A server maker needs a hot-swap tray: a carrier for one 3.5-inch SAS or SATA drive in a front bay, so that a technician can replace a failed drive while the server runs. One hand must release, withdraw and refit it, without tools. Something flat pressed against the front must not release it. The front must pass the drive's cooling air, yet close the bay to radio interference. The tray must be earthed before the connector engages, over the last 4 mm. Two lights must show at the front; the backplane offers an LED for each, left of the drive.

The bay exists already. It is 108.8 mm wide and 28.1 mm high inside. Its right wall has two lands, above and below an 18 mm band centred 13.6 mm above the bay floor. They reach in to 52.7 mm from the bay's centre line, are 5.8 mm deep and start at the bay mouth, 181.6 mm ahead of the drive's connector face. Pockets behind them reach 56.5 mm from the centre line.

| Item | Target or limit |
|---|---|
| Volume | 300,000 a year |
| Factory cost | 4 USD at most |
| Drive (SFF-8301) | 101.6 ±0.25 wide, 147 long, 26.1 high; 0.8 kg; 10 W |
| Drive position | connector at the tray's rear, or 14 mm further forward for an interposer |
| Tray mass, empty | 200 g at most |
| Depth, front to connector face | 210 mm at most |
| Connector force | 25 N, in or out |
| Hand force on the handle | 25 N at most; no damage at 25 N if the tray jams |
| Release force | 10 N at most |
| Life | 500 insertions |
| Front vents, clear way through | 6 mm across at most |
| Air temperature rise | 15 K, with the server's fans |
| Any plastic housing | UL 94 V-0 |

## Design

I measure x from the tray's centre line, y rearward from the back of the plastic front, and z up from the underside. The connector face is then at y = 178 and the lands run from y = -3.6 to 2.2.

**Fitting a drive into what the bay leaves**

Height is the first squeeze. A 26.1 mm drive in a 28.1 mm bay leaves 2.0 mm for floor, insulation and play. A cast floor of 1.5 mm with 0.3 mm of film and gap would leave 0.2 mm. A folded sheet of 0.8 mm puts the drive's top at 27.2 mm and leaves 0.9 mm, so the frame is one steel pressing: floor, two rails, front wall and roof. At 300,000 a year a progressive die is the natural process. The cost aim chooses pre-galvanised DX51D strip, with no plating afterwards. The price is bare zinc-free edges, which I accept indoors.

The rails stand 102.1 mm apart, so that the drive drops in. Screws would then pull each rail in by 0.25 mm and bow the floor. I plunge the screw holes inward by 0.2 mm, which leaves 101.7 mm between their collars and a pull of only 0.05 mm a side on a nominal drive. The holes are countersunk for the installer's no. 6 flat heads. A second set, 14 mm further forward, serves the interposer. A 0.15 mm V-0 polycarbonate film keeps the drive's board off the steel and shares the floor's openings.

**Seating the connector with one hand**

The connector takes 25 N. I allow 20 N for the drag of the earthing contacts, so the tray needs about 45 N. A fixed grip gives no leverage. With 25 mm of finger room and an 8 mm bar ahead of the connector-to-front length of 178 mm, it would also reach 211 mm, over the depth limit. A lever that folds flat keeps the whole tray to 189.8 mm.

The lands are on the right, so the handle hinges there, at x = 47. Open at 48.5 degrees, its two claws lie within x = 52.3 and pass the lands. A toe on its heel meets the lands' fronts 5 mm before home. Closing swings the claws behind the lands and pulls the tray in. Shut, the claws bear 8.25 mm from the pin and the finger is 73 mm from it: 45 × 8.25 / 73 = 5 N before friction. With friction I estimate 11 N. On opening, the toe pushes on the lands' fronts and levers the drive out.

The jam case chooses the material. The claws first bear when the handle is still about 39 degrees open, only 5.9 mm from the pin. Then 25 × 73 / 5.9 = 309 N, or 155 N a claw. At the claw's root, 2.7 mm deep and 2.4 mm thick, with a lever of 2.9 mm, that bends at about 155 MPa. PC-ABS would break. Die-cast zinc, which yields at about 210 MPa, carries it if both claws share the load, and forms claws, windows and lugs in one shot. The pin is 3 mm cold-headed steel, peened in place.

**A button that pushes back and a catch that moves sideways**

The handle's tip moves fore and aft, so a catch that moves the same way as the button can't block it. It has to slide sideways. A thumb slider could do this directly, but anything brushing along the front could work it. I use a push button with two 45 degree wedges, which turn 2.5 mm of press into 2.5 mm of catch travel.

The catch overlaps the handle's lugs by 1.2 mm. The button stands 0.4 mm proud of the face, so a flat object can push it only 0.4 mm and leaves 0.8 mm of overlap. The catch spring, 0.35 mm wire with seven turns, gives about 0.6 N/mm. It is compressed 4 mm when fitted and 6.5 mm at full press: 2.4 to 3.9 N. Friction on the wedges should bring the finger force to about 6 N. A torsion spring on the pin then swings the handle out to be grasped.

The button is PC-ABS like its housing. The catch is acetal, because it slides on everything round it. The lugs' sloping backs push it aside on closing. I let the handle go 0.6 mm past the catch, so that it always drops in; with the catch's own 0.2 mm of play, the shut handle can therefore be pushed in by up to 0.8 mm.

**Closing the front to radio but not to air**

Ten watts at 15 K needs 10 / (1.2 × 1005 × 15) = 0.55 l/s. The handle has four windows and the plastic front is open behind them. Across that opening stands a foil of 0.1 mm stainless spring steel with 54 hexagonal cells, 4.2 mm across flats and 8.2 cm² together.

The same foil forms a crowned contact on top, fingers at the left, and a wrap round the plastic hinge block. Conductive foam would need no die, but it would be dragged in shear at every insertion. The crown stands at 28.6 mm and the bay presses it in by 0.5 mm. At the right the handle is in the way, so a separate side contact sits behind it. The side crests are at y = 7.2 and enter the bay mouth 10.8 mm before home, well before the connector engages. A leaf spring on the left rail takes up side play.

**Light along a 2.5 mm gap**

Front LEDs would need a board, contacts and wiring in every tray, which the cost aim rules out. Clear pipes can carry the light, but only 2.55 mm lies between rail and bay wall, too little for a 3 mm rod. I mould two polycarbonate pipes, 2.2 mm square at the front and 1.6 mm thick along the rail. They run above and below the drive screws and are heat-staked through the rail by four pegs each.

**Making and assembling it**

The front is one PC-ABS moulding: latch housing, handle pocket and hinge block. Five bought 2.2 × 6.5 tapping screws hold it: two through the front wall, two through the right rail near the pin, and one through the floor. The foil, side contact and leaf are progressive-die parts, with generous radii for hard strip. The springs are coiled automatically.

The film goes on the frame, then the leaf spring and the pipes, which are staked. Separately, the handle spring, handle and pin go on the front; button, catch and its spring go in from behind, and the foil closes them in. This front slides onto the frame while funnels guide the pipes. Two screws go in from behind, then the side contact with its two, and the floor screw last.

**Where it stands against the brief**

- **Cost:** not costed; parts and assembly must be priced against the 4 USD before release. Pre-galvanised strip, the single front moulding and passive light pipes serve it. Every piece suits 300,000 a year.
- **Mass:** met, about 165 g against 200 g.
- **Depth:** met, 178 + 11.8 = 189.8 mm against 210 mm.
- **Bay:** met, 108.4 mm across the flanges in 108.8 mm, and 27.2 mm high in 28.1 mm before any bow of the floor.
- **Drive and both positions:** met for width, length and holes; the widest drive, 101.85 mm, springs each rail out by 0.08 mm. Set forward, the drive ends at y = 178 - 14 - 147 = 17, 0.25 mm behind the hinge block's foil. The weak spot is the narrowest drive, 101.35 mm: I estimate that the floor bows 0.86 mm of the 0.9 mm available, to be tested. Tolerances can use up the rest, so deeper collars or shims at the screws must be worked out first.
- **Hand force:** to be tested; estimate 11 N.
- **Jam at 25 N:** to be tested. The claws calculate sound only while they share the load. One alone would see about 310 MPa, so the play at lands and pin must be worked out, and the claws thickened if it doesn't let both bear. But the rail screws' threads in PC-ABS are the least certain link; their pressure on the bosses needs a sum too.
- **Release force:** to be tested; about 6 N.
- **Flat object on the front:** met, with 0.8 mm of overlap left, or 0.6 mm if the catch has taken up its play.
- **One hand, no tools:** met by layout: the thumb presses the button, the handle springs out, and the same hand pulls.
- **Earthing first:** met, 10.8 mm against 4 mm.
- **Front vents:** met, 4.85 mm corner to corner in the foil's cells against 6 mm. Five cuts at the crown's root are 9.35 mm long, over the frame's folded edge, so shielding as a whole is to be tested; if they leak, they must be shortened.
- **Air:** to be tested. With the handle shut I estimate 4 cm² open in line, or 1.4 m/s.
- **Lights:** brightness to be tested.
- **Life of 500 insertions:** to be tested, the thin contacts above all.
- **V-0 housings:** met by the front and button, if the PC-ABS grade holds its V-0 rating at their thinnest walls, which its UL card must show. The small acetal catch inside isn't V-0, and the clear pipes aren't specified so; neither is a housing.

design.py (build123d, millimetres) builds the pieces and their assembly, and ends with product, the parts list, where each made piece names the folder of its shop programs. Its other words: bodies: what moves as one, the first standing still; joins: how the copies of a body hold; joints: a tree, each at 0 in the pose drawn; after: joints that move first; holds_by: the pair that keeps a setting, or hand, or load; flexible: thin and springy; stops: copies that meet at the end of a range; followers: pushed along until they touch; springs: their two ends; order: each copy with the way it comes from, and how far; show: about six seconds of the product at work; set: formed after fitting; part_of: the larger machine; carries: the load of its use; yearly: how many are made in a year; spec: the ratings, loads, sizes and flows of such a product; tools: tool points with their payload. Part 1 of 2:

FILE: design.py
"""Hot-swap tray for a 3.5-inch drive. y = 0 is the bezel's back; the handle is drawn shut and swung open in the assembly."""
import math

from build123d import *


# Drive seat, SFF-8301: side holes for 6-32 UNC screws. The connector end is flush with the left rail's tip, or set back for an interposer
DRIVE_W, DRIVE_PLAY, DRIVE_END, INTERPOSER, DRIVE_GAP = 101.6, 0.5, 178, 14, 0.15
DRIVE_HOLE_UP, DRIVE_HOLE_FROM_END, DRIVE_HOLE_PITCH, DRIVE_HOLE_MIDDLE = 6.35, 28.5, 101.6, 41.6
DRIVE_HOLE, DRIVE_SINK, DRIVE_CONE, HEAD_ROOM = 5.2, 6, 100, 7.4  # the installer's four no. 6 flat heads, ASME B18.6.3, seat in the rail before they meet the drive
PLUNGE = 0.2  # each hole is plunged toward the drive and bears on it, so that the screws don't tip the rails in and bow the floor

# Front, as high as the top of a 26.1 drive. The maker's own bay is 108.8 x 28.1: its channels bear on the floor, and on the flanges' tops and edges
HEIGHT, HALF_W, DRAFT, CAST_DRAFT = 27.2, 52.2, 0.6, 1.8
MID = HEIGHT / 2
FACE_Y, FACE_HALF, POCKET_Y = -11.4, 8.4, -4.4
PIVOT, OPEN = (47, 1.8), 48.5

# Frame
SHEET, BEND, FILM, FOIL = 0.8, 0.8, 0.15, 0.1
TURN, RELIEF, CORNER = SHEET + BEND, 0.5, 0.5
RAIL_IN = (DRIVE_W + DRIVE_PLAY) / 2
RAIL_OUT, RAIL_H, FLANGE_START, RIGHT_START = RAIL_IN + SHEET, 15, 22.5, 11.4
FLANGE_X = 54.2  # wide enough for the die to wipe
TIP_STEPS = [(151, RAIL_H - TURN), (163, 12.4), (171, 9)]  # (y, z): the right rail's tip steps down, where a narrower flange would not bend
FLOOR_HALF, FLOOR_END, TONGUE = RAIL_IN - BEND, 162, (-43, -5.5, 166.5)
WALL_LEFT, WALL_RIGHT, ROOF_END = RELIEF - FLOOR_HALF, 27, 14.3
EAR_NOTCH = [(41, 4.5, 1), (46, 10.4, 1)]
LOW_WALL = (3, 3.9)  # start and height of the left rail where the light pipes cross it
PRONG_END, PIPE_GAP = 13.5, 4
SCREW_Z = SHEET + FILM + DRIVE_GAP + DRIVE_HOLE_UP
SCREW_YS = [DRIVE_END - back - DRIVE_HOLE_FROM_END - n * DRIVE_HOLE_PITCH for back in (INTERPOSER, 0) for n in (0, 1)]
SPARE_HOLE, SPARE_Y = 4.2, SCREW_YS[0] - DRIVE_HOLE_MIDDLE  # the standard's optional middle hole, in the right rail

# Openings of the floor; each column lists its slots as (first row, rows)
SLOT_W, SLOT_PITCH, SLOT_X, SLOT_Y, ROW, BRIDGE = 3.3, 6, -39, 75, 14.5, 2.8
THREE, EVEN, LONG, SHORT = [(0, 2), (2, 3), (5, 1)], [(0, 3), (3, 3)], [(0, 4), (4, 2)], [(0, 1), (2, 1), (5, 1)]
COLUMNS = [THREE, EVEN, LONG, EVEN, THREE, EVEN, SHORT, SHORT, THREE, EVEN, LONG, EVEN, THREE, EVEN, LONG]
EDGE_SLOT, EDGE_SLOT_AT, EDGE_SLOT_PITCH = (3.3, 25), (-45.8, 89), 42
WINDOW, WINDOW_AT, WINDOW_PITCH = (26.6, 16.6), (3.2, 65.2), (30.3, 20.2)
ROUND_HOLE, ROUND_HOLE_YS = 5.2, (93.5, 137)
FILM_LEFT, FILM_RIGHT, FILM_START = -50.2, 49.4, 13.5

# Shield and contacts; the bay presses each crest in by about 0.5
FOIL_BEND, CREST_BEND, CONTACT_HALF, CONTACT_X, CREST_Y = 1.2, 3, 8.8, 55.3, 7.2
CROWN_X, CROWN_ROOT, CROWN_Z, CROWN_END = (-50.6, 38.4), HEIGHT + 0.2, 28.6, 13.8
CROWN_SLITS, CROWN_PITCH, SLIT = 10, 8.15, (0.8, 4.4)
CROWN_BEND, ROOT_CUT, ROOT_NOTCH, TIP_NOTCH = 0.8, 0.9, (1.2, 1.8), 0.4
FINGERS, FINGER_SLIT, LEFT_TIP, SIDE_ROOT, SIDE_TIP = 5, (4, 0.4), 12.3, 11.9, 1.4
SHIELD_HALF, WRAP_BEND, LIP_BEND, LIP_ROOT, LIP_TIP = 12.4, 0.5, 1, 10.3, 13  # the foil wraps the hinge block; two lips press on roof and floor
HEX_FLATS, HEX_PITCH, HEX_X, HEX_COLUMNS, HEX_ROWS = 4.2, 4.7, -20.8, 12, 5
LEAF, LEAF_W, LEAF_CREST, LEAF_SPAN = 0.2, 5.4, (-56, 102), 24

# Bezel
SLOPE_X, POCKET_X, POCKET_HALF, MULLION_Y = -30, -22.4, 11, -1.5
VENTS = [(-22.2, 0.6), (2.4, 26.4)]
BLOCK_X, BEZEL_RIGHT, WALL, RIB, REBATE = 27.8, 41.2, 1.6, 1.4, (1.8, 0.7)
HINGE_GAP = 0.4  # the face behind the handle falls back toward the hinge, so that the shut handle stops at its tip
BUTTON_X, BUTTON, BUTTON_Y, PLAY, BUTTON_PLAY = -40, (10.6, 10.2), -11.8, 0.2, 0.15
RECESS, RECESS_Y, COLLAR = (13.8, 11.4), -9.6, (7.2, 0.7)
KNUCKLE_HALF, KNUCKLE_T, KNUCKLE_R, KNUCKLE_END = 9.2, 3, 3.7, RIGHT_START - PLAY
BLOCK_HALF, BLOCK_END = 10.8, 13.2
STOP_RIB, STOP_T = [(-2.3, 0.3), (2, 0.3), (2.5, 0), (8.5, 0)], 2.2  # along and behind the open ear's back edge
BOSS, PILOT, PILOT_DEPTH, SCREW_HOLE, SCREW_SLOT, SCREW_L = 4.6, 1.8, 6.3, 2.4, 2.9, 6.5
BOSS_Z, FLOOR_BOSS = 9.2, (33.5, 9.6)
ANCHOR_X, ANCHOR_Y, ANCHOR_Z, ANCHOR_END = RAIL_IN - FOIL, 14.4, 6.2, 16.6  # two screws in shear take the cam's force into the right rail
FLOOR_SINK, FLOOR_HEAD, FLOOR_CONE, FLOOR_LEAD = 4.2, 4, 120, 2.6  # a thin head, flush in the floor

# Pivot pin: it slips through both ears, is held by its head below, and is peened above
PIN, PIN_BORE, PIN_SEAT, PIN_CHAMFER, PIN_FLARE = 3, 3.15, 3.1, 4, 3.6
PIN_HEAD, PIN_SINK = 4.8, 5.2

# Latch
TRAVEL, LATCH_HALF, BAR_HALF, LAND, OVERTRAVEL = 2.5, 6, 4.6, 0.5, 0.6
SHOULDER_Y, SEAT_X, STOP_X, NOSE_WINDOW_X = RECESS_Y + 1.1, -46.4, -24.2, -28.2
NOSE_TIP, NOSE_FRONT, NOSE_BACK, LEG_X = -24.4, -8.8, -6.6, (-30.4, -28.4)
RAMP_AT, WEDGE_RISE, WEDGE_W, WEDGE_IN = (BUTTON_X - 0.5, -5.3), 1, 3, 3.2
RAMP_X, RAMP_FRONT, BAR_Y, TAIL_END, GUSSET = -41.2, -4.8, -1.6, (-42.8, -1.2), 1.3
COIL_D, COIL_WIRE, COIL_TURNS, COIL_FREE, COIL_X, COIL_Y = 3.5, 0.35, 7, 13, -37.4, -3.1
COIL_ROOM = COIL_D / 2 + PLAY

# Handle
HANDLE_HALF, HANDLE_FACE, SCOOP_Y, GRID_Y, GRID_HALF, LEAD_IN = 13.2, -10.9, -7.4, -1.8, 10.6, 1
LIP_X, PAD_X, HEEL_X = (-27.8, -24.3), (29.8, 46.6), 50.9
PANES, PANE, PANE_X, PANE_PITCH = 4, (10.6, 15.6), -16.4, 12.5
GRID_END = PANE_X + (PANES - 1) * PANE_PITCH + PANE[0] / 2 + RIB
TIP_SLOPE = LIP_X[0] - HANDLE_FACE  # the back of the tip lies along x = y + TIP_SLOPE
LABEL, LABEL_X, LABEL_DEPTH = (13, 9.4), 38.5, 0.4
LUG_T, LUG_PITCH, LUG_OVERLAP, LUG_BACK, LEDGE = 1.6, 4.5, 1.2, -4.2, 0.7
# The cam moves the tray 5 on two lands of the bay, at the ears' heights, from x = 52.7 and from y = -3.6 to 2.2; contact and flange run between them
EAR_IN, EAR_OUT, EAR_R, CLAW_X, FLANK_X, CLAW_BEVEL = 9.3, 12, 3.8, 56, 50, (1.6, 0.8)
CLAW = [(CLAW_X - 1, PIVOT[1] + EAR_R, 0.8), (CLAW_X, PIVOT[1], 0.5), (52.6, 3.3, 1.2), (FLANK_X, -2, 3)]  # hooked, so that its tip pulls squarely on the land's back
TOE = [(FLANK_X, -6.9), (53.6, -5.2, 0.5), (FLANK_X, POCKET_Y)]  # reaches from the heel past the land's edge, and pushes squarely on its front
HOLLOW_Y = HANDLE_FACE + 1.9
WIRE, WIRE_R, WIRE_TURNS, WIRE_PITCH, WIRE_FREE = 0.7, 2.3, 8, 1.2, 40
WIRE_LEAN, WIRE_LEGS = 7, (8, 15.2)  # the tail bears on the hinge block's cheek, the arm in the handle's hollow

# Light pipes
PIPE, PIPE_X, PIPE_PITCH, PIPE_BEND, PIPE_HOLE, PIPE_FUNNEL = 2.2, -49.5, 4.6, 11, 2.5, 0.7
PIPE_RUN, PIPE_SPREAD, PIPE_END = 1.6, (HEAD_ROOM + PIPE) / 2, DRIVE_END - 0.5  # along the rail they are thinner, and lie well inside its flanges
PIPE_RUN_X = -RAIL_OUT - PIPE / 2
PIPE_DROPS = {1: (9.7, 18.7), -1: (15, 29)}  # where the upper and the lower pipe drop to the rail
PIPE_PLAN = [(PIPE_X, FACE_Y), (PIPE_X, PIPE_DROPS[1][0], PIPE_BEND), (PIPE_RUN_X, PIPE_DROPS[1][1], PIPE_BEND), (PIPE_RUN_X, PIPE_END)]
LEAF_PEG_Y = LEAF_CREST[1] + LEAF_SPAN / 2 + 4
PEG_YS = {1: (41, 74, LEAF_PEG_Y, 168), -1: (55, 82, 126, 173.5)}  # upper and lower pipe
PEG, PEG_HOLE, PEG_SINK, PEG_SPARE, PEG_TAB = 2, 2.3, 3.3, 0.5, (4, 1.4)


def outline(points):
    """A face from corners (x, y) or (x, y, radius)."""
    face = Face(Wire.make_polygon([p[:2] for p in points]))
    for x, y, radius in (p for p in points if len(p) == 3):
        face = face.fillet_2d(radius, [face.vertices().sort_by_distance((x, y, 0))[0]])
    return face if face.normal_at().Z > 0 else -face


def span(x0, x1, y0, y1, radius=None):
    """A rectangle between its edges."""
    return outline([(x, y, radius) if radius else (x, y) for x, y in ((x0, y0), (x1, y0), (x1, y1), (x0, y1))])


def strip(path, thickness):
    """The section of a strip along a centre line: its ends (x, y), and between them its bends (x, y, inside radius)."""
    points, sides = [Vector(p[:2]) for p in path], {1: [], -1: []}
    ways = [(b - a).normalized() for a, b in zip(points, points[1:])]
    for p, a, b in zip(path, ways[:1] + ways, ways + ways[-1:]):
        mitre = Vector(-a.Y - b.Y, a.X + b.X) / (1 + a.dot(b))
        for side, corners in sides.items():
            at, outside = Vector(p[:2]) + mitre * (side * thickness / 2), side * a.cross(b).Z < 0
            corners.append((at.X, at.Y, *(r + thickness * outside for r in p[2:])))
    return outline(sides[1] + sides[-1][::-1])


def fold(start, end, outward):
    """A square bend of the frame's sheet about the axis from start to end, beginning toward outward."""
    along = Vector(end) - Vector(start)
    plane = Plane(start, outward, along)
    return Solid.make_cylinder(TURN, along.length, plane, 90) - Solid.make_cylinder(BEND, along.length, plane, 90)


def across(y):
    """The upright plane at y; extrusions run toward the front."""
    return Plane.XZ.offset(-y)


def mirrored(half):
    """The corners (a, z) of an upper half, and their mirror images below z = 0."""
    return half + [(p[0], -p[1], *p[2:]) for p in reversed(half)]


def lean(depth, draft=DRAFT):
    return abs(depth) * math.tan(math.radians(draft))


def swung(x, y):
    """Where a point of the shut handle lies when it is open."""
    at = Vector(PIVOT) + (Vector(x, y) - Vector(PIVOT)).rotate(Axis.Z, OPEN)
    return at.X, at.Y


def floor_openings():
    with BuildSketch() as openings:
        for column, slots in enumerate(COLUMNS):
            for first, rows in slots:
                length = rows * ROW - BRIDGE
                with Locations((SLOT_X + column * SLOT_PITCH, SLOT_Y + first * ROW + length / 2)):
                    SlotOverall(length, SLOT_W, rotation=90)
        with Locations(EDGE_SLOT_AT), GridLocations(0, EDGE_SLOT_PITCH, 1, 3):
            RectangleRounded(*EDGE_SLOT, CORNER)
        with Locations(WINDOW_AT), Locations([(i * WINDOW_PITCH[0], -j * WINDOW_PITCH[1]) for i in (-1, 0, 1) for j in range(3) if i or j]):
            RectangleRounded(*WINDOW, 1)
        with Locations([(0, y) for y in ROUND_HOLE_YS]):
            Circle(ROUND_HOLE / 2)
    return openings.sketch


def rear_edge(inset=0):
    left, right, end = TONGUE
    return [(right - inset, FLOOR_END, 1), (right - inset, end, 2), (left + inset, end, 2), (left + inset, FLOOR_END, 1)]


def make_frame():
    front, top, roof = FOIL + TURN, RAIL_H - TURN, HEIGHT - TURN
    foot, (notch_x, notch_y), guard_y = TURN + RELIEF, (EAR_NOTCH[0][0], EAR_NOTCH[1][1]), FLOOR_END + 1
    prong_x, cheek_z = TURN - HALF_W, MID + KNUCKLE_HALF
    prongs = [(MID - CONTACT_HALF, MID - PIPE_GAP), (MID + PIPE_GAP, MID + CONTACT_HALF)]
    with BuildPart() as frame:
        with BuildSketch():  # floor
            add(outline([(WALL_LEFT, front), (WALL_RIGHT, front), (WALL_RIGHT, front + 1, 0.4), (notch_x, front + 1, CORNER), *EAR_NOTCH, (-WALL_LEFT, notch_y, CORNER),
                         (-WALL_LEFT, RIGHT_START, 0.4), (FLOOR_HALF, RIGHT_START), (FLOOR_HALF, FLOOR_END), *rear_edge(), (-FLOOR_HALF, FLOOR_END),
                         (-FLOOR_HALF, LOW_WALL[0]), (WALL_LEFT, LOW_WALL[0], 0.4)]))
            add(floor_openings(), mode=Mode.SUBTRACT)
        extrude(amount=SHEET)

        with BuildSketch(Plane.YZ.offset(-RAIL_OUT)):  # left rail
            add(outline([(LOW_WALL[0], TURN), (FLOOR_END, TURN), (FLOOR_END, foot, 0.4), (guard_y, foot, 0.4), (guard_y, TURN), (DRIVE_END, TURN), (DRIVE_END, top),
                         (FLANGE_START, top), (FLANGE_START, LOW_WALL[1], 1), (*LOW_WALL, 1)]))
        extrude(amount=SHEET)
        (y0, z0), (y1, z1), (y2, z2) = TIP_STEPS
        with BuildSketch(Plane.YZ.offset(RAIL_IN)):  # right rail, which rises beside the hinge block
            add(outline([(RIGHT_START, TURN), (FLOOR_END, TURN), (FLOOR_END, foot, 0.4), (y2, foot, 1), (y2, z2, CORNER), (y1, z2, CORNER), (y1, z1, CORNER), (y0, z1, CORNER), (y0, z0),
                         (FLANGE_START, top), (FLANGE_START, top - 1.5, 0.7), (FLANGE_START - 2, top - 1.5, 0.7), (FLANGE_START - 2, MID + 5, 1),
                         (ANCHOR_END + 1, cheek_z, 1), (RIGHT_START, cheek_z, 1)]))
            with Locations((ANCHOR_Y, MID)), GridLocations(0, 2 * ANCHOR_Z, 1, 2):
                Circle(SCREW_HOLE / 2 + 0.1, mode=Mode.SUBTRACT)
        extrude(amount=SHEET)
        root = RAIL_IN + TURN
        for side, z, start, end in ((1, top + BEND, FLANGE_START, y0), (-1, top + BEND, FLANGE_START, DRIVE_END), (-1, 0, guard_y, DRIVE_END)):
            with BuildSketch(Plane.XY.offset(z)):  # flanges; the short, low one guards the light pipes' ends
                add(outline([(side * root, start), (side * FLANGE_X, start, CORNER), (side * FLANGE_X, end, CORNER), (side * root, end)]))
            extrude(amount=SHEET)
        add(fold((-FLOOR_HALF, LOW_WALL[0], TURN), (-FLOOR_HALF, FLOOR_END, TURN), (0, 0, -1)))
        add(fold((FLOOR_HALF, FLOOR_END, TURN), (FLOOR_HALF, RIGHT_START, TURN), (0, 0, -1)))
        add(fold((-root, FLANGE_START, top), (-root, DRIVE_END, top), (0, 0, 1)))
        add(fold((root, y0, top), (root, FLANGE_START, top), (0, 0, 1)))
        add(fold((-root, DRIVE_END, TURN), (-root, guard_y, TURN), (0, 0, -1)))

        with BuildSketch(across(FOIL + SHEET)):  # front wall, open behind the honeycomb and for the light pipes
            (z0, z1), (z2, z3), slot_x = *prongs, PIPE_X + PIPE
            add(outline([(WALL_LEFT, TURN), (WALL_RIGHT, TURN), (WALL_RIGHT, roof), (WALL_LEFT, roof),
                         (WALL_LEFT, z3, CORNER), (prong_x, z3), (prong_x, z2), (slot_x, z2, 1), (slot_x, z1, 1), (prong_x, z1), (prong_x, z0), (WALL_LEFT, z0, CORNER)]))
            for left, right in VENTS:
                add(span(left + 1, right - 1.4, TURN + 2 * SHEET, roof - 2 * SHEET, 1), mode=Mode.SUBTRACT)
            with Locations((BUTTON_X, MID)), GridLocations(0, 2 * BOSS_Z, 1, 2):
                SlotOverall(SCREW_SLOT, SCREW_HOLE, mode=Mode.SUBTRACT)
        extrude(amount=SHEET)
        with BuildSketch(Plane.XY.offset(HEIGHT - SHEET)):  # roof, notched for the handle's ear
            add(outline([(WALL_LEFT, front), (WALL_RIGHT, front), (WALL_RIGHT, front + RELIEF, 0.4), (WALL_RIGHT + 1, front + RELIEF, 0.4), (WALL_RIGHT + 1, RELIEF, CORNER),
                         (notch_x, RELIEF, CORNER), *EAR_NOTCH, (RAIL_OUT, notch_y, CORNER), (RAIL_OUT, ROOF_END, CORNER), (WALL_LEFT, ROOF_END, 1)]))
        extrude(amount=SHEET)
        add(fold((WALL_RIGHT, front, TURN), (WALL_LEFT, front, TURN), (0, 0, -1)))
        add(fold((WALL_LEFT, front, roof), (WALL_RIGHT, front, roof), (0, 0, 1)))
        for low, high in prongs:  # prongs that back the left fingers
            with BuildSketch(Plane.YZ.offset(-HALF_W)):
                add(outline([(front, low), (PRONG_END, low, CORNER), (PRONG_END, high, CORNER), (front, high)]))
            extrude(amount=SHEET)
            add(fold((prong_x, front, low), (prong_x, front, high), (-1, 0, 0)))

        for side in (-1, 1):  # drive screws: holes plunged and countersunk from outside
            with BuildSketch(Plane.YZ.offset(side * RAIL_IN)):
                with Locations([(y, SCREW_Z) for y in SCREW_YS]):
                    Circle((DRIVE_HOLE + SHEET) / 2)
            extrude(amount=-side * PLUNGE)
            with Locations([Plane((side * RAIL_OUT, y, SCREW_Z), z_dir=(side, 0, 0)) for y in SCREW_YS]):
                CounterSinkHole(DRIVE_HOLE / 2, DRIVE_SINK / 2, SHEET + 1, DRIVE_CONE)
        with Locations(Plane((RAIL_OUT, SPARE_Y, SCREW_Z), z_dir=(1, 0, 0))):
            Hole(SPARE_HOLE / 2, SHEET + 1)
        with Locations([Plane((-RAIL_IN, y, SCREW_Z), z_dir=(1, 0, 0)) for y in PEG_YS[1] + PEG_YS[-1]]):
            CounterSinkHole(PEG_HOLE / 2, PEG_SINK / 2, SHEET + 1, 90)
        with Locations(Plane(FLOOR_BOSS, z_dir=(0, 0, -1))):
            CounterSinkHole(SCREW_HOLE / 2, FLOOR_SINK / 2, SHEET + 1, FLOOR_CONE)
    return frame.part


def make_insulator():
    with BuildPart() as film:
        with BuildSketch():
            add(outline([(FILM_LEFT, FILM_START, 1), (FILM_RIGHT, FILM_START, 1), (FILM_RIGHT, FLOOR_END, 2), *rear_edge(0.6), (FILM_LEFT, FLOOR_END, 2)]))
            add(floor_openings(), mode=Mode.SUBTRACT)
        extrude(amount=FILM)
    return film.part


def finger_slits():
    """Slits across the crest of a side contact, seen from the side, about its middle."""
    with BuildSketch() as slits:
        with GridLocations(0, 2 * CONTACT_HALF / FINGERS, 1, FINGERS - 1):
            Rectangle(*FINGER_SLIT)
    return slits.sketch


def shield_wrap():
    """The foil's way round the hinge block, about the middle of the front: side, back with its lips, and an end that lies under the rail's screws."""
    skin, back, side = FOIL / 2, ANCHOR_END + FOIL, BLOCK_X - FOIL
    with BuildPart() as wrap:
        with BuildSketch():
            add(strip([(WALL_RIGHT, skin), (side, skin, WRAP_BEND), (side, back, WRAP_BEND), (ANCHOR_X + skin, back, WRAP_BEND), (ANCHOR_X + skin, SIDE_ROOT)], FOIL))
        extrude(amount=KNUCKLE_HALF, both=True)
        with BuildSketch():
            add(strip([(WALL_RIGHT, skin), (side, skin, WRAP_BEND), (side, 1)], FOIL))
        extrude(amount=SHIELD_HALF, both=True)
        with BuildSketch(Plane.YZ.offset(side - skin)):
            add(outline(mirrored([(1, SHIELD_HALF), (LIP_TIP, SHIELD_HALF, 1), (back - 1, LIP_ROOT, 0.3), (back - 1, KNUCKLE_HALF)])))
        extrude(amount=FOIL)
        with BuildSketch(Plane.YZ.offset(side + 1)):
            add(strip(mirrored([(LIP_TIP, MID - SHEET - skin), (back, LIP_ROOT, LIP_BEND)]), FOIL))
        extrude(amount=ANCHOR_X - side - 2)
        with BuildSketch(Plane.YZ.offset(ANCHOR_X)):
            with Locations((ANCHOR_Y, 0)), GridLocations(0, 2 * ANCHOR_Z, 1, 2):
                Circle(SCREW_SLOT / 2)
        extrude(amount=FOIL, mode=Mode.SUBTRACT)
    return wrap.part

def make_shield():
    skin, (left, right) = FOIL / 2, CROWN_X
    slit_xs = [(left + right) / 2 + (n - (CROWN_SLITS - 1) / 2) * CROWN_PITCH for n in range(CROWN_SLITS)]
    with BuildPart() as shield:
        with BuildSketch(Plane.YZ.offset(left)):  # wall and crown
            add(strip([(skin, MID - SHIELD_HALF), (skin, CROWN_ROOT, CROWN_BEND), (CREST_Y, CROWN_Z, CREST_BEND), (CROWN_END, HEIGHT + skin)], FOIL))
        extrude(amount=right - left)
        with BuildSketch(Plane.XY.offset(MID - CONTACT_HALF)):  # left fingers
            add(strip([(left, skin), (-HALF_W - 0.3, skin, FOIL_BEND), (-CONTACT_X, CREST_Y, CREST_BEND), (-HALF_W - skin, LEFT_TIP)], FOIL))
        extrude(amount=2 * CONTACT_HALF)
        with BuildSketch(Plane.YZ.offset(-HALF_W)):
            with Locations((CREST_Y, MID)):
                add(finger_slits())
        extrude(amount=-5, mode=Mode.SUBTRACT)
        with BuildSketch(Plane.XY.offset(MID + SHIELD_HALF)):  # slits, and every other span cut free at its root and cut back at its tip, to soften the crown
            with Locations([(x, CREST_Y) for x in slit_xs]):
                Rectangle(*SLIT)
            for a, b in zip(slit_xs[::2], slit_xs[1::2]):
                half, deep = ROOT_NOTCH[0] / 2, ROOT_NOTCH[1]
                add(outline([(a - half, -1), (b + half, -1), (b + half, deep, CORNER), (b - half, deep, CORNER), (b - half, ROOT_CUT, 0.2),
                             (a + half, ROOT_CUT, 0.2), (a + half, deep, CORNER), (a - half, deep, CORNER)]))
                add(span(a, b, CROWN_END - TIP_NOTCH, CROWN_END + 1, 0.2))
        extrude(amount=4, mode=Mode.SUBTRACT)
        with BuildSketch(across(FOIL)):  # honeycomb, and ways for the hinge block, the screws and the light pipes
            add(span(WALL_RIGHT, HALF_W, 0, HEIGHT - SHEET))
            for column in range(HEX_COLUMNS):
                with Locations((HEX_X + column * HEX_PITCH * math.cos(math.pi / 6), MID)), GridLocations(0, HEX_PITCH, 1, HEX_ROWS - column % 2):
                    RegularPolygon(HEX_FLATS / 2, 6, major_radius=False)
            with Locations((BUTTON_X, MID)), GridLocations(0, 2 * BOSS_Z, 1, 2):
                Circle(SCREW_HOLE / 2)
            with Locations((PIPE_X, MID)), GridLocations(0, PIPE_PITCH, 1, 2):
                RectangleRounded(PIPE_HOLE + PLAY, PIPE_HOLE + PIPE_FUNNEL, 0.3)
        extrude(amount=FOIL, mode=Mode.SUBTRACT)
        with Locations((0, 0, MID)):
            add(shield_wrap())
    return shield.part


def make_side_contact():
    foot = RAIL_OUT + FOIL / 2  # clamped on the rail by the hinge block's two screws
    with BuildPart() as contact:
        with BuildSketch():
            add(strip([(foot, ANCHOR_END + 0.5), (foot, SIDE_ROOT, FOIL_BEND), (CONTACT_X, CREST_Y, CREST_BEND), (HALF_W + FOIL / 2, SIDE_TIP)], FOIL))
        extrude(amount=CONTACT_HALF, both=True)
        with BuildSketch(Plane.YZ.offset(RAIL_OUT)):
            with Locations((CREST_Y, 0)):
                add(finger_slits())
            with Locations((ANCHOR_Y, 0)), GridLocations(0, 2 * ANCHOR_Z, 1, 2):
                Circle(SCREW_HOLE / 2)
        extrude(amount=5, mode=Mode.SUBTRACT)
    return contact.part


def make_rail_spring():
    x, rear, front = -RAIL_OUT - LEAF / 2, LEAF_CREST[1] + LEAF_SPAN / 2, LEAF_CREST[1] - LEAF_SPAN / 2
    with BuildPart() as leaf:
        with BuildSketch():
            add(strip([(x, LEAF_PEG_Y + 3), (x, rear, FOIL_BEND), (*LEAF_CREST, CREST_BEND), (x, front, FOIL_BEND), (x, front - 2)], LEAF))
        extrude(amount=LEAF_W / 2, both=True)
        with BuildSketch(Plane.YZ.offset(x)):
            with Locations((LEAF_PEG_Y, 0)):
                Circle(PEG_HOLE / 2)
        extrude(amount=LEAF, both=True, mode=Mode.SUBTRACT)
    return leaf.part


def latch_room():
    """What the core hollows out behind the bezel's button: ways for button, catch and light pipes, and four pockets."""
    half, side = LATCH_HALF + PLAY, BUTTON[0] / 2 + PLAY
    left, rib, deep = 1.3 - HALF_W, half + RIB, FACE_Y + WALL
    with BuildPart() as room:
        with BuildSketch(across(0)):
            guide = BUTTON_X + side
            add(outline(mirrored([(BUTTON_X - side, half), (guide, half), (guide, BAR_HALF + 0.3),
                                  (guide + 1.1, BAR_HALF + 0.3), (guide + 1.1, half), (STOP_X, half)])))
            add(span(left, SEAT_X - 1.2, -half, half))
            for x0, x1 in ((left, BUTTON_X - BOSS / 2), (BUTTON_X + BOSS / 2, STOP_X)):
                for way in (1, -1):
                    add(span(x0, x1, way * rib, way * (MID - 2), 0.5))
        extrude(amount=-deep, taper=DRAFT)
        with BuildSketch(Plane.YZ):
            add(outline(mirrored([(0, MID), (deep + MID - FACE_HALF + 0.7, MID), (deep, FACE_HALF - 0.7)])))
        extrude(amount=-HALF_W, mode=Mode.INTERSECT)
        with BuildSketch():
            step, nose_y, slope = LEG_X[0] - TRAVEL - 0.3, NOSE_FRONT - PLAY, SLOPE_X - FACE_Y - WALL * math.sqrt(2)
            add(outline([(-HALF_W, 0), (-HALF_W, deep), (SEAT_X - 1.4, deep), (SEAT_X + 0.4, SHOULDER_Y), (step, SHOULDER_Y),
                         (step, nose_y), (nose_y + slope, nose_y), (slope, 0)]))
        extrude(amount=MID, both=True, mode=Mode.INTERSECT)
        with BuildSketch(across(0)):  # window for the catch's nose
            add(span(NOSE_WINDOW_X, STOP_X, -half, half))
        extrude(amount=-FACE_Y, taper=DRAFT)
        with BuildSketch(across(0)):
            add(span(step, STOP_X, -half, half))
        extrude(amount=-nose_y, taper=DRAFT)
        with BuildSketch():  # seat of the catch spring, with a ramp that leads it in
            add(outline([(BUTTON_X, 0), (SEAT_X - 0.6, 0), (SEAT_X, TAIL_END[1]), (SEAT_X, COIL_Y - COIL_ROOM), (BUTTON_X, COIL_Y - COIL_ROOM)]))
        extrude(amount=COIL_ROOM, both=True)
        for way in (1, -1):  # funnels that lead the light pipes into their holes
            for y, width, height in ((deep, PIPE_HOLE + PLAY, PIPE_HOLE + 2 * PIPE_FUNNEL), (deep - PIPE_FUNNEL, PIPE_HOLE, PIPE_HOLE)):
                with BuildSketch(across(y)):
                    with Locations((PIPE_X, way * PIPE_PITCH / 2)):
                        Rectangle(width, height)
            loft()
    return room.part


def make_bezel():
    top_y, (px, py), (bx, by) = FACE_Y + MID - FACE_HALF - 0.3, PIVOT, FLOOR_BOSS
    with BuildPart() as bezel:
        with BuildSketch():
            add(outline([(-HALF_W, 0), (lean(FACE_Y) - HALF_W, FACE_Y, 0.6), (SLOPE_X, FACE_Y, 1.5), (SLOPE_X + POCKET_Y - FACE_Y, POCKET_Y, 1.2),
                         (BEZEL_RIGHT, POCKET_Y + HINGE_GAP), (BEZEL_RIGHT, 0)]))
        extrude(amount=MID, both=True)
        with BuildSketch(Plane.YZ):
            add(outline(mirrored([(0, MID), (top_y, MID - lean(top_y), 1), (FACE_Y, FACE_HALF, 1)])))
        extrude(amount=HALF_W, both=True, mode=Mode.INTERSECT)
        with BuildSketch():  # finger recess round the button
            mouth, floor = RECESS[0] / 2, RECESS[1] / 2
            add(outline([(BUTTON_X - mouth, FACE_Y), (BUTTON_X - floor, RECESS_Y), (BUTTON_X + floor, RECESS_Y), (BUTTON_X + mouth, FACE_Y)]))
        extrude(amount=MID, both=True, mode=Mode.SUBTRACT)
        with BuildSketch(across(RECESS_Y)):  # collar
            with Locations((BUTTON_X, 0)):
                Rectangle(RECESS[0] + 1, 2 * COLLAR[0])
        extrude(amount=COLLAR[1], taper=20)
        with BuildSketch(across(POCKET_Y - 1)):  # pocket for the handle
            add(span(POCKET_X, HALF_W, -POCKET_HALF, POCKET_HALF))
        extrude(amount=POCKET_Y - 1 - MULLION_Y, taper=DRAFT, mode=Mode.SUBTRACT)
        with BuildSketch(across(MULLION_Y)):  # vents
            for left, right in VENTS:
                add(span(left, right, PLAY - POCKET_HALF, POCKET_HALF - PLAY, 0.4))
        extrude(amount=MULLION_Y, mode=Mode.SUBTRACT)
        with BuildSketch(Plane.YZ):  # rebate that frees the crown's root
            add(span(-REBATE[0], 0, MID - REBATE[1], MID))
        extrude(amount=HALF_W, both=True, mode=Mode.SUBTRACT)

        add(latch_room(), mode=Mode.SUBTRACT)
        with BuildSketch(across(LUG_BACK + 0.5)):  # way in for the handle's lugs
            add(span(STOP_X - 0.5, POCKET_X + 0.5, -LATCH_HALF - PLAY, LATCH_HALF + PLAY))
        extrude(amount=4, mode=Mode.SUBTRACT)
        with BuildSketch(across(SHOULDER_Y)):  # holes for the button and the light pipes
            with Locations((BUTTON_X, 0)):
                RectangleRounded(BUTTON[0] + 2 * BUTTON_PLAY, BUTTON[1] + 2 * BUTTON_PLAY, 1)
            with Locations((PIPE_X, 0)), GridLocations(0, PIPE_PITCH, 1, 2):
                Rectangle(PIPE_HOLE, PIPE_HOLE)
        extrude(amount=4, mode=Mode.SUBTRACT)

        with BuildSketch(across(0)):  # hinge block: a blind box, and the knuckle beside it
            add(span(BLOCK_X, BEZEL_RIGHT, -BLOCK_HALF, BLOCK_HALF))
        extrude(amount=-BLOCK_END, taper=DRAFT)
        with BuildSketch(across(0)):
            add(span(BEZEL_RIGHT - 0.5, HALF_W, -KNUCKLE_HALF, KNUCKLE_HALF))
        extrude(amount=-KNUCKLE_END, taper=DRAFT)
        with BuildSketch():
            add(outline([(BEZEL_RIGHT - 0.5, 0), (BEZEL_RIGHT - 0.5, MULLION_Y), (px - 3, py - KNUCKLE_R), (px + 3, py - KNUCKLE_R, 2), (HALF_W, 0)]))
        extrude(amount=KNUCKLE_HALF, both=True)
        with BuildSketch(across(KNUCKLE_END)), GridLocations(0, 2 * ANCHOR_Z, 1, 2):  # bosses for the screws through the rail
            add(span(ANCHOR_X - PILOT_DEPTH - 1.2, ANCHOR_X, -BOSS / 2, BOSS / 2, 0.8))
        extrude(amount=KNUCKLE_END - ANCHOR_END, taper=DRAFT)
        fillet(bezel.faces().filter_by(Axis.Y).group_by(Axis.Y)[-1].edges(), WRAP_BEND)
        for left, right, half, end in ((BLOCK_X + RIB, BEZEL_RIGHT - RIB, BLOCK_HALF - WALL, BLOCK_END - WALL),
                                       (BEZEL_RIGHT + PLAY, HALF_W - 1.5, KNUCKLE_HALF - KNUCKLE_T, KNUCKLE_END - RIB)):
            with BuildSketch(across(py - KNUCKLE_R)):
                add(span(left, right, -half, half, 1))
            extrude(amount=py - KNUCKLE_R - end, taper=DRAFT, mode=Mode.SUBTRACT)
            fillet(bezel.faces().filter_by(Axis.Y).filter_by_position(Axis.Y, end - 0.01, end + 0.01).edges(), 0.4)
        with BuildSketch(across(BLOCK_END - WALL)):  # boss for the screw from below, and its foot on the floor
            add(span(bx - BOSS / 2, bx + BOSS / 2, 0.5 - BLOCK_HALF, SHEET - MID + PILOT_DEPTH + 1.2, 0.5))
        extrude(amount=BLOCK_END - WALL - by + BOSS / 2, taper=DRAFT)
        with BuildSketch(Plane.XY.offset(SHEET - MID)):
            add(outline([(bx - BOSS / 2 - 0.2, 0), (bx + BOSS / 2 + 0.2, 0), (bx + BOSS / 2, by + BOSS / 2, 1.5), (bx - BOSS / 2, by + BOSS / 2, 1.5)]))
        extrude(amount=MID - SHEET - BLOCK_HALF + 0.5)
        with Locations(Plane((bx, by, SHEET - MID), z_dir=(0, 0, -1))):
            CounterSinkHole(PILOT / 2, FLOOR_LEAD / 2, PILOT_DEPTH, 90)
        with Locations([Plane((ANCHOR_X, ANCHOR_Y, way * ANCHOR_Z), z_dir=(1, 0, 0)) for way in (1, -1)]):
            Hole(PILOT / 2, PILOT_DEPTH)
        with BuildSketch(Plane.XY.offset(KNUCKLE_HALF - 0.2)):  # ribs that stop the handle's ears when it is open, each braced against the box
            face, root = [swung(px + along, py + EAR_R + behind) for along, behind in STOP_RIB], BEZEL_RIGHT - 0.2
            add(outline([*face, (face[-1][0], KNUCKLE_END - 0.1), (root, KNUCKLE_END - 0.1), (root, face[0][1])]))
            (x, y), brace, rise = swung(px, py + EAR_R + STOP_T), KNUCKLE_END - WALL, math.tan(math.radians(OPEN))
            add(outline([(root, y + (root - x) * rise), (x + (brace - y) / rise, brace, 0.6), (root, brace)]), mode=Mode.SUBTRACT)
        stop = extrude(amount=EAR_OUT - KNUCKLE_HALF)
        mirror(stop, Plane.XY)
        with BuildSketch():
            with Locations(PIVOT):
                Circle(PIN_BORE / 2)
        extrude(amount=MID, both=True, mode=Mode.SUBTRACT)
        with BuildSketch(across(0)):  # pilot holes
            with Locations((BUTTON_X, 0)), GridLocations(0, 2 * BOSS_Z, 1, 2):
                Circle(PILOT / 2)
        extrude(amount=PILOT_DEPTH, taper=DRAFT, mode=Mode.SUBTRACT)
    return bezel.part


def make_button():
    left, right, rim_y = BUTTON_X - BUTTON[0] / 2, BUTTON_X + BUTTON[0] / 2, SHOULDER_Y + 1
    ramp_x, tip_y = RAMP_AT[0], RAMP_AT[1] + WEDGE_RISE
    with BuildPart() as button:
        with BuildSketch(across(SHOULDER_Y)):
            with Locations((BUTTON_X, 0)):
                RectangleRounded(*BUTTON, 0.9)
        extrude(amount=SHOULDER_Y - BUTTON_Y, taper=DRAFT)
        fillet(button.faces().sort_by(Axis.Y)[0].edges(), 0.4)
        with BuildSketch(across(rim_y)):  # shoulder that keeps it in
            add(span(left, right, -LATCH_HALF, LATCH_HALF))
        extrude(amount=1)
        with BuildSketch(across(rim_y)):  # legs that guide it and bottom on the shield
            for way in (1, -1):
                add(span(left, right, way * (BAR_HALF + PLAY), way * LATCH_HALF))
        extrude(amount=rim_y + TRAVEL, taper=DRAFT)
        with BuildSketch(across(rim_y)):
            add(span(left + RIB, right - RIB, -WEDGE_IN, WEDGE_IN, 0.5))
        extrude(amount=rim_y - BUTTON_Y - WALL, taper=DRAFT, mode=Mode.SUBTRACT)
        fillet(button.faces().filter_by(Axis.Y).sort_by(Axis.Y)[1].edges(), 0.4)
        with BuildSketch(Plane.XY.offset(WEDGE_IN)):  # two wedges drive the catch, on the button's middle line and either side of the spring
            add(outline([(ramp_x, rim_y), RAMP_AT, (ramp_x + WEDGE_RISE, tip_y), (ramp_x + WEDGE_W - lean(tip_y - rim_y), tip_y), (ramp_x + WEDGE_W, rim_y)]))
        wedge = extrude(amount=LATCH_HALF - WEDGE_IN - 0.5)
        mirror(wedge, Plane.XY)
        fillet(button.edges().filter_by(Axis.Z).filter_by_position(Axis.Y, rim_y - 0.01, rim_y + 0.01).filter_by_position(Axis.X, ramp_x - 0.1, ramp_x + WEDGE_W + 0.1), 0.4)
    return button.part


def make_catch():
    ramp = RAMP_AT[0] - RAMP_AT[1]
    with BuildPart() as catch:
        with BuildSketch():  # nose with a 45 degree lead-in, and the foot that stops it
            add(outline([(LEG_X[0], NOSE_FRONT), (NOSE_TIP - (NOSE_BACK - LAND - NOSE_FRONT), NOSE_FRONT), (NOSE_TIP, NOSE_BACK - LAND), (NOSE_TIP, NOSE_BACK),
                         (LEG_X[1], NOSE_BACK, 0.5), (LEG_X[1], BAR_Y, 0.5), (STOP_X, BAR_Y), (STOP_X, -PLAY), (LEG_X[0], -PLAY)]))
        extrude(amount=LATCH_HALF, both=True, taper=DRAFT)
        with BuildSketch():  # bar with the ramp for the button, a gusset to the leg, and a tail that bears on the shield
            add(outline([(RAMP_X, RAMP_FRONT), (RAMP_FRONT + ramp, RAMP_FRONT), (BAR_Y + ramp, BAR_Y), (LEG_X[0] - GUSSET, BAR_Y),
                         (LEG_X[0] + 1, BAR_Y - GUSSET - 1), (LEG_X[0] + 1, -PLAY), (TAIL_END[0], -PLAY), TAIL_END, (RAMP_X, TAIL_END[1])]))
        extrude(amount=BAR_HALF, both=True, taper=DRAFT)
        with BuildSketch():  # slot, seat and spigot for the spring
            add(span(TAIL_END[0], COIL_X, RAMP_FRONT - 1, TAIL_END[1]))
        extrude(amount=COIL_ROOM, both=True, mode=Mode.SUBTRACT)
        with BuildSketch():
            add(span(COIL_X, COIL_X + WALL, RAMP_FRONT, TAIL_END[1]))
        extrude(amount=WEDGE_IN - LAND, both=True)
        with BuildSketch(Plane.YZ.offset(COIL_X)):
            with Locations((COIL_Y, 0)):
                Circle(COIL_D / 2 - COIL_WIRE - PLAY)
        extrude(amount=-2.5)
    return catch.part


def make_catch_spring():
    with BuildPart() as spring:
        with BuildSketch():
            Circle(COIL_D / 2)
            Circle(COIL_D / 2 - COIL_WIRE, mode=Mode.SUBTRACT)
        extrude(amount=COIL_X - SEAT_X)
    return spring.part


def pad_hollow():
    """The handle's label pad is cored out from behind."""
    with BuildPart() as hollow:
        for y, inset in ((POCKET_Y, -1.5), (HOLLOW_Y, 1.5)):
            with BuildSketch(across(y)):
                add(span(PAD_X[0] + 1 + inset, PAD_X[1] - 0.5 - inset, inset - FACE_HALF + 0.7, FACE_HALF - 0.7 - inset, 1))
        loft()
        fillet(hollow.faces().sort_by(Axis.Y)[0].edges(), 0.8)
    return hollow.part

def make_handle():
    (px, py), scoop, lug_x, lug_y = PIVOT, SCOOP_Y - HANDLE_FACE, NOSE_TIP - LUG_OVERLAP, NOSE_BACK + OVERTRAVEL
    with BuildPart() as handle:
        with BuildSketch():  # lip, finger scoop, label pad and heel
            add(outline([(LIP_X[0], HANDLE_FACE, 0.3), (LIP_X[1], HANDLE_FACE, 0.8), (LIP_X[1] + scoop, SCOOP_Y, 2), (PAD_X[0] - scoop, SCOOP_Y, 2),
                         (PAD_X[0], HANDLE_FACE, 1.5), (PAD_X[1], HANDLE_FACE, 1), (HEEL_X, POCKET_Y - 1.6, 1), (HEEL_X, POCKET_Y - 0.2), (FLANK_X, POCKET_Y),
                         (GRID_END, POCKET_Y), (GRID_END - 0.2, 0), (TIP_SLOPE, 0)]))
        extrude(amount=MID, both=True)
        with BuildSketch():
            add(outline(TOE))
        extrude(amount=EAR_OUT, both=True)
        with BuildSketch(Plane.YZ):  # bevelled bar, and the grid behind it, whose lead-in centres the handle in the bezel's pocket
            add(outline(mirrored([(GRID_Y, GRID_HALF - LEAD_IN, 0.3), (GRID_Y - LEAD_IN, GRID_HALF - 0.1, 0.5), (POCKET_Y, GRID_HALF, 0.4), (POCKET_Y, HANDLE_HALF),
                                  (POCKET_Y - 0.6, HANDLE_HALF - 0.05, 0.5), (HANDLE_FACE - 1, FACE_HALF - 0.8)])))
        extrude(amount=CLAW_X, both=True, mode=Mode.INTERSECT)
        with BuildSketch(across(HANDLE_FACE)):
            with Locations([(PANE_X + n * PANE_PITCH, 0) for n in range(PANES)]):
                RectangleRounded(*PANE, 1.2)
        extrude(amount=HANDLE_FACE - GRID_Y, taper=CAST_DRAFT, mode=Mode.SUBTRACT)
        with BuildSketch():  # wall behind the lip
            add(outline([(y + TIP_SLOPE + t, y) for y, t in ((SCOOP_Y, 0), (SCOOP_Y, 2), (GRID_Y, 2), (GRID_Y, 0))]))
        extrude(amount=FACE_HALF, both=True)
        with BuildSketch(across(HANDLE_FACE)):
            with Locations((LABEL_X, 0)):
                RectangleRounded(*LABEL, 0.5)
        extrude(amount=-LABEL_DEPTH, mode=Mode.SUBTRACT)
        add(pad_hollow(), mode=Mode.SUBTRACT)
        root, back = (lug_y + TIP_SLOPE + 0.5, lug_y), [(lug_x + LUG_BACK - lug_y - LAND, LUG_BACK), (LUG_BACK + TIP_SLOPE + 0.5, LUG_BACK)]
        with BuildSketch([Plane.XY.offset(n * LUG_PITCH) for n in (-1, 0, 1)]):  # lugs that the catch holds, with a 45 degree lead-in
            add(outline([root, (lug_x, lug_y), (lug_x, lug_y + LAND), *back]))
        extrude(amount=LUG_T / 2, both=True)
        with BuildSketch():  # ledge that joins their backs
            ledge_y = lug_y + LEDGE
            add(outline([root, (lug_y + TIP_SLOPE, lug_y), (ledge_y + TIP_SLOPE, ledge_y, 0.3), (lug_x + LAND, ledge_y), (lug_x + LAND, lug_y + 2 * LAND), *back]))
        extrude(amount=LUG_PITCH, both=True)
        with BuildSketch(Plane.XY.offset(EAR_IN)):  # ears with their claws
            add(outline([(px - EAR_R, POCKET_Y), (px - EAR_R, py + EAR_R, EAR_R), *CLAW, (FLANK_X, POCKET_Y)]))
        ear = extrude(amount=EAR_OUT - EAR_IN)
        mirror(ear, Plane.XY)
        with BuildSketch(Plane.YZ.offset(px)):  # draft between the ears
            add(outline(mirrored([(POCKET_Y, EAR_IN), (BLOCK_END, EAR_IN + lean(BLOCK_END - POCKET_Y, CAST_DRAFT))])))
        extrude(amount=10, both=True, mode=Mode.SUBTRACT)
        for way, sink in ((1, PIN_CHAMFER), (-1, PIN_SINK)):  # bevel on each claw's tip, and the pin's seat
            with BuildSketch(across(0)):
                add(outline([(CLAW_X - CLAW_BEVEL[0], way * EAR_OUT), (CLAW_X, way * EAR_OUT), (CLAW_X, way * (EAR_OUT - CLAW_BEVEL[1]))]))
            extrude(amount=-py - EAR_R, mode=Mode.SUBTRACT)
            with Locations(Plane((px, py, way * EAR_OUT), z_dir=(0, 0, way))):
                CounterSinkHole(PIN_SEAT / 2, sink / 2, EAR_OUT, 90)
    return handle.part


def wire_path():
    """Tail, coil and arm of the handle spring, about the pin's axis."""
    turn = Edge.make_helix(WIRE_PITCH, WIRE_PITCH, WIRE_R, lefthand=True).rotate(Axis.Z, -WIRE_LEAN)
    coil = [turn.moved(Location((0, 0, (n - WIRE_TURNS / 2) * WIRE_PITCH))) for n in range(WIRE_TURNS)]
    start, end, way = coil[0] @ 0, coil[-1] @ 1, Vector(0, -1).rotate(Axis.Z, -WIRE_LEAN)
    return Wire([Edge.make_line(start - way * WIRE_LEGS[0], start), *coil, Edge.make_line(end, end + way * WIRE_LEGS[1])])


def make_handle_spring():
    path = wire_path()
    with BuildPart() as spring:
        with BuildSketch(Plane(path @ 0, z_dir=path % 0)):
            Circle(WIRE / 2)
        sweep(path=path, is_frenet=True, transition=Transition.RIGHT)
    return spring.part


def make_light_pipe(way, staked=True):
    """way is 1 for the upper pipe and -1 for the lower; they pass either side of the drive screws."""
    front, run = MID + way * PIPE_PITCH / 2, SCREW_Z + way * PIPE_SPREAD
    bends, sink = PIPE_DROPS[way], (PEG_SINK - PEG_HOLE) / 2
    with BuildPart() as pipe:
        with BuildSketch(Plane.YZ):
            add(strip([(FACE_Y, front), (bends[0], front, PIPE_BEND), (bends[1], run, PIPE_BEND), (PIPE_END, run)], PIPE))
        extrude(amount=-RAIL_OUT - PIPE_RUN)
        with BuildSketch():
            add(strip(PIPE_PLAN, PIPE))
        extrude(amount=HEIGHT, mode=Mode.INTERSECT)
        for y in PEG_YS[way]:
            seat = -RAIL_OUT - LEAF * (y == LEAF_PEG_Y)  # one tab clamps the rail spring's foot
            with BuildSketch(Plane.YZ.offset(seat)):
                half, end = PEG_TAB[0] / 2, SCREW_Z - way * PEG_TAB[0] / 2
                add(outline([(y - half, run), (y - half, end, 1), (y + half, end, 1), (y + half, run)]))
            extrude(amount=-PEG_TAB[1])
            with BuildSketch(Plane.YZ.offset(seat)):
                with Locations((y, SCREW_Z)):
                    Circle(PEG / 2)
            extrude(amount=-RAIL_IN - seat + (0 if staked else PEG_SPARE))
            if staked:  # heat-staked flush into the rail's countersink
                with Locations(Plane((-RAIL_IN - sink / 2, y, SCREW_Z), z_dir=(1, 0, 0))):
                    Cone(PEG_HOLE / 2, PEG_SINK / 2, sink)
    return pipe.part


def pin_profile(peened=True):
    """Half the pin's section, (r, z). Head and peened end lie in the ears' countersinks; the blank is longer by what peening spreads."""
    head, top = (PIN_SINK - PIN_HEAD) / 2 - EAR_OUT, EAR_OUT - (PIN_CHAMFER - PIN_FLARE) / 2
    end = [(PIN / 2, top - (PIN_FLARE - PIN) / 2), (PIN_FLARE / 2, top), (0, top)] if peened else [(PIN / 2, top + 0.1), (0, top + 0.1)]
    return [(0, head - 0.15), (PIN_HEAD / 2, head - 0.15), (PIN_HEAD / 2, head), (PIN / 2, head + (PIN_HEAD - PIN) / 2), *end]


def make_pin(peened=True):
    with BuildPart() as pin:
        with BuildSketch(Plane.XZ):
            add(outline(pin_profile(peened)))
        revolve(axis=Axis.Z)
    return pin.part


def make_floor_screw():
    cone = [(d / 2, (d - FLOOR_SINK) / 2 / math.tan(math.radians(FLOOR_CONE / 2))) for d in (2.2, FLOOR_HEAD)]
    with BuildPart() as screw:
        with BuildSketch(Plane.XZ):
            add(outline([(0, -SCREW_L), (0.2, -SCREW_L), (1.1, -4.74), *cone, (FLOOR_HEAD / 2, 0), (0, 0)]))
        revolve(axis=Axis.Z)
        with BuildSketch():
            Rectangle(2, 0.5)
            Rectangle(0.5, 2)
        extrude(amount=-0.7, mode=Mode.SUBTRACT)
    return screw.part


def make_screw():
    with BuildPart() as screw:
        with BuildSketch(Plane.XZ):
            add(outline([(0, -SCREW_L), (0.2, -SCREW_L), (1.1, -4.74), (1.1, 0), (2.1, 0), (2.1, 1.06), (1.4, 1.8), (0, 1.8)]))
        revolve(axis=Axis.Z)
        with BuildSketch(Plane.XY.offset(1.8)):
            Rectangle(2.2, 0.5)
            Rectangle(0.5, 2.2)
        extrude(amount=-1, mode=Mode.SUBTRACT)
    return screw.part


if __name__ == "__main__":
    middle, screw = Location((0, 0, MID)), make_screw()
    hinge = Location((*PIVOT, MID))
    assembly = Compound(children=[
        Location() * make_frame(),  # Frame-1
        Location((0, 0, SHEET)) * make_insulator(),  # Insulator-1
        Location() * make_shield(),  # Shield-1
        middle * make_side_contact(),  # Side contact-1
        Location((0, 0, SCREW_Z)) * make_rail_spring(),  # Rail spring-1
        Location() * make_light_pipe(1),  # Status light pipe-1
        Location() * make_light_pipe(-1),  # Activity light pipe-1
        middle * make_bezel(),  # Bezel-1
        middle * make_button(),  # Button-1
        middle * make_catch(),  # Catch-1
        Location((SEAT_X, COIL_Y, MID), (0, 90, 0)) * make_catch_spring(),  # Catch spring-1
        hinge * Rotation(0, 0, OPEN) * Location((-PIVOT[0], -PIVOT[1], 0)) * make_handle(),  # Handle-1
        hinge * make_handle_spring(),  # Handle spring-1
        hinge * make_pin(),  # Pivot pin-1
        *[Location((BUTTON_X, FOIL + SHEET, MID + way * BOSS_Z), (-90, 0, 0)) * screw for way in (1, -1)],  # Bezel screw
        *[Location((RAIL_OUT + FOIL, ANCHOR_Y, MID + way * ANCHOR_Z), (0, 90, 0)) * screw for way in (1, -1)],  # Rail screw
        Location(FLOOR_BOSS, (180, 0, 0)) * make_floor_screw(),  # Floor screw-1
    ])

TAIL, ARM = ([*(wire_path() @ end + Vector(*PIVOT, MID))] for end in (0, 1))
SPRING_STRIP = "stainless spring steel 301"
product = {
    "name": "3.5-inch hot-swap drive tray",
    "yearly": 300000,
    "part_of": "server",
    "pieces": {
        "Frame": {"folder": "frame", "material": "galvanised steel DX51D", "finish": "zinc steel"},
        "Insulator": {"folder": "insulator", "material": "PC V0", "finish": "black plastic"},
        "Shield": {"folder": "shield", "material": SPRING_STRIP, "finish": "stainless steel", "flexible": True},
        "Side contact": {"folder": "side_contact", "material": SPRING_STRIP, "finish": "stainless steel", "flexible": True},
        "Rail spring": {"folder": "rail_spring", "material": SPRING_STRIP, "finish": "stainless steel", "flexible": True},
        "Status light pipe": {"folder": "status_light_pipe", "material": "PC", "finish": "clear", "set": True},
        "Activity light pipe": {"folder": "activity_light_pipe", "material": "PC", "finish": "clear", "set": True},
        "Bezel": {"folder": "bezel", "material": "PC-ABS V0", "finish": "black plastic"},
        "Button": {"folder": "button", "material": "PC-ABS V0", "finish": "black plastic"},
        "Catch": {"folder": "catch", "material": "acetal (POM)", "finish": "black plastic"},
        "Catch spring": {"folder": "catch_spring", "material": "stainless steel 304", "finish": "stainless steel"},
        "Handle": {"folder": "handle", "material": "zinc", "finish": "#4d4b50 paint"},
        "Handle spring": {"folder": "handle_spring", "material": SPRING_STRIP, "finish": "stainless steel", "flexible": True},
        "Pivot pin": {"folder": "pivot_pin", "material": "cold-heading steel C10C", "finish": "zinc steel", "set": True},
        "Bezel screw": {"bought": f"TAPPING 2.2x{SCREW_L}"},
        "Rail screw": {"bought": f"TAPPING 2.2x{SCREW_L}"},
        "Floor screw": {"bought": f"tapping screw 2.2 x {SCREW_L} with a thin countersunk head, {FLOOR_HEAD} across, {FLOOR_CONE} degrees", "material": "steel", "finish": "zinc steel",
                        "threads": [{"male": True, "d": 2.2, "pitch": -0.8, "from": [0, 0, -0.6], "to": [0, 0, -SCREW_L]}]},
    },
    "bodies": {"frame": ["Frame-1"], "handle": ["Handle-1", "Pivot pin-1"], "button": ["Button-1"], "catch": ["Catch-1"]},
    "joins": [["Insulator-1", "Frame-1", "glue"],  # the film's own pressure-sensitive backing
              ["Status light pipe-1", "Frame-1", "stake"], ["Activity light pipe-1", "Frame-1", "stake"], ["Pivot pin-1", "Handle-1", "stake"]],
    "joints": [
        {"name": "button", "type": "slide", "on": "frame", "moves": "button", "at": [BUTTON_X, SHOULDER_Y, MID], "axis": [0, 1, 0], "range": [0, TRAVEL]},
        {"name": "catch", "type": "slide", "on": "frame", "moves": "catch", "at": [LEG_X[0], COIL_Y, MID], "axis": [-1, 0, 0], "range": [0, TRAVEL]},
        # 0 is open. Only opening needs the button; latched, the spring holds the handle's tip 0.8 short of its stop
        {"name": "handle", "type": "hinge", "on": "frame", "moves": "handle", "at": [*PIVOT, MID], "axis": [0, 0, -1], "range": [0, OPEN],
         "after": {"button": TRAVEL}, "holds_by": ["Catch-1", "Handle-1"]},
    ],
    "stops": [{"joint": "button", "at": 0, "between": ["Button-1", "Bezel-1"]}, {"joint": "button", "at": TRAVEL, "between": ["Button-1", "Shield-1"]},
              {"joint": "handle", "at": 0, "between": ["Handle-1", "Bezel-1"]}, {"joint": "handle", "at": OPEN, "between": ["Handle-1", "Bezel-1"]}],
    "followers": [{"joint": "catch", "between": ["Catch-1", "Button-1", "Handle-1"], "toward": -1}],
    "springs": [{"copy": "Catch spring-1", "from": ["frame", [SEAT_X, COIL_Y, MID]], "to": ["catch", [COIL_X, COIL_Y, MID]]},
                {"copy": "Handle spring-1", "from": ["frame", TAIL], "to": ["handle", ARM]}],
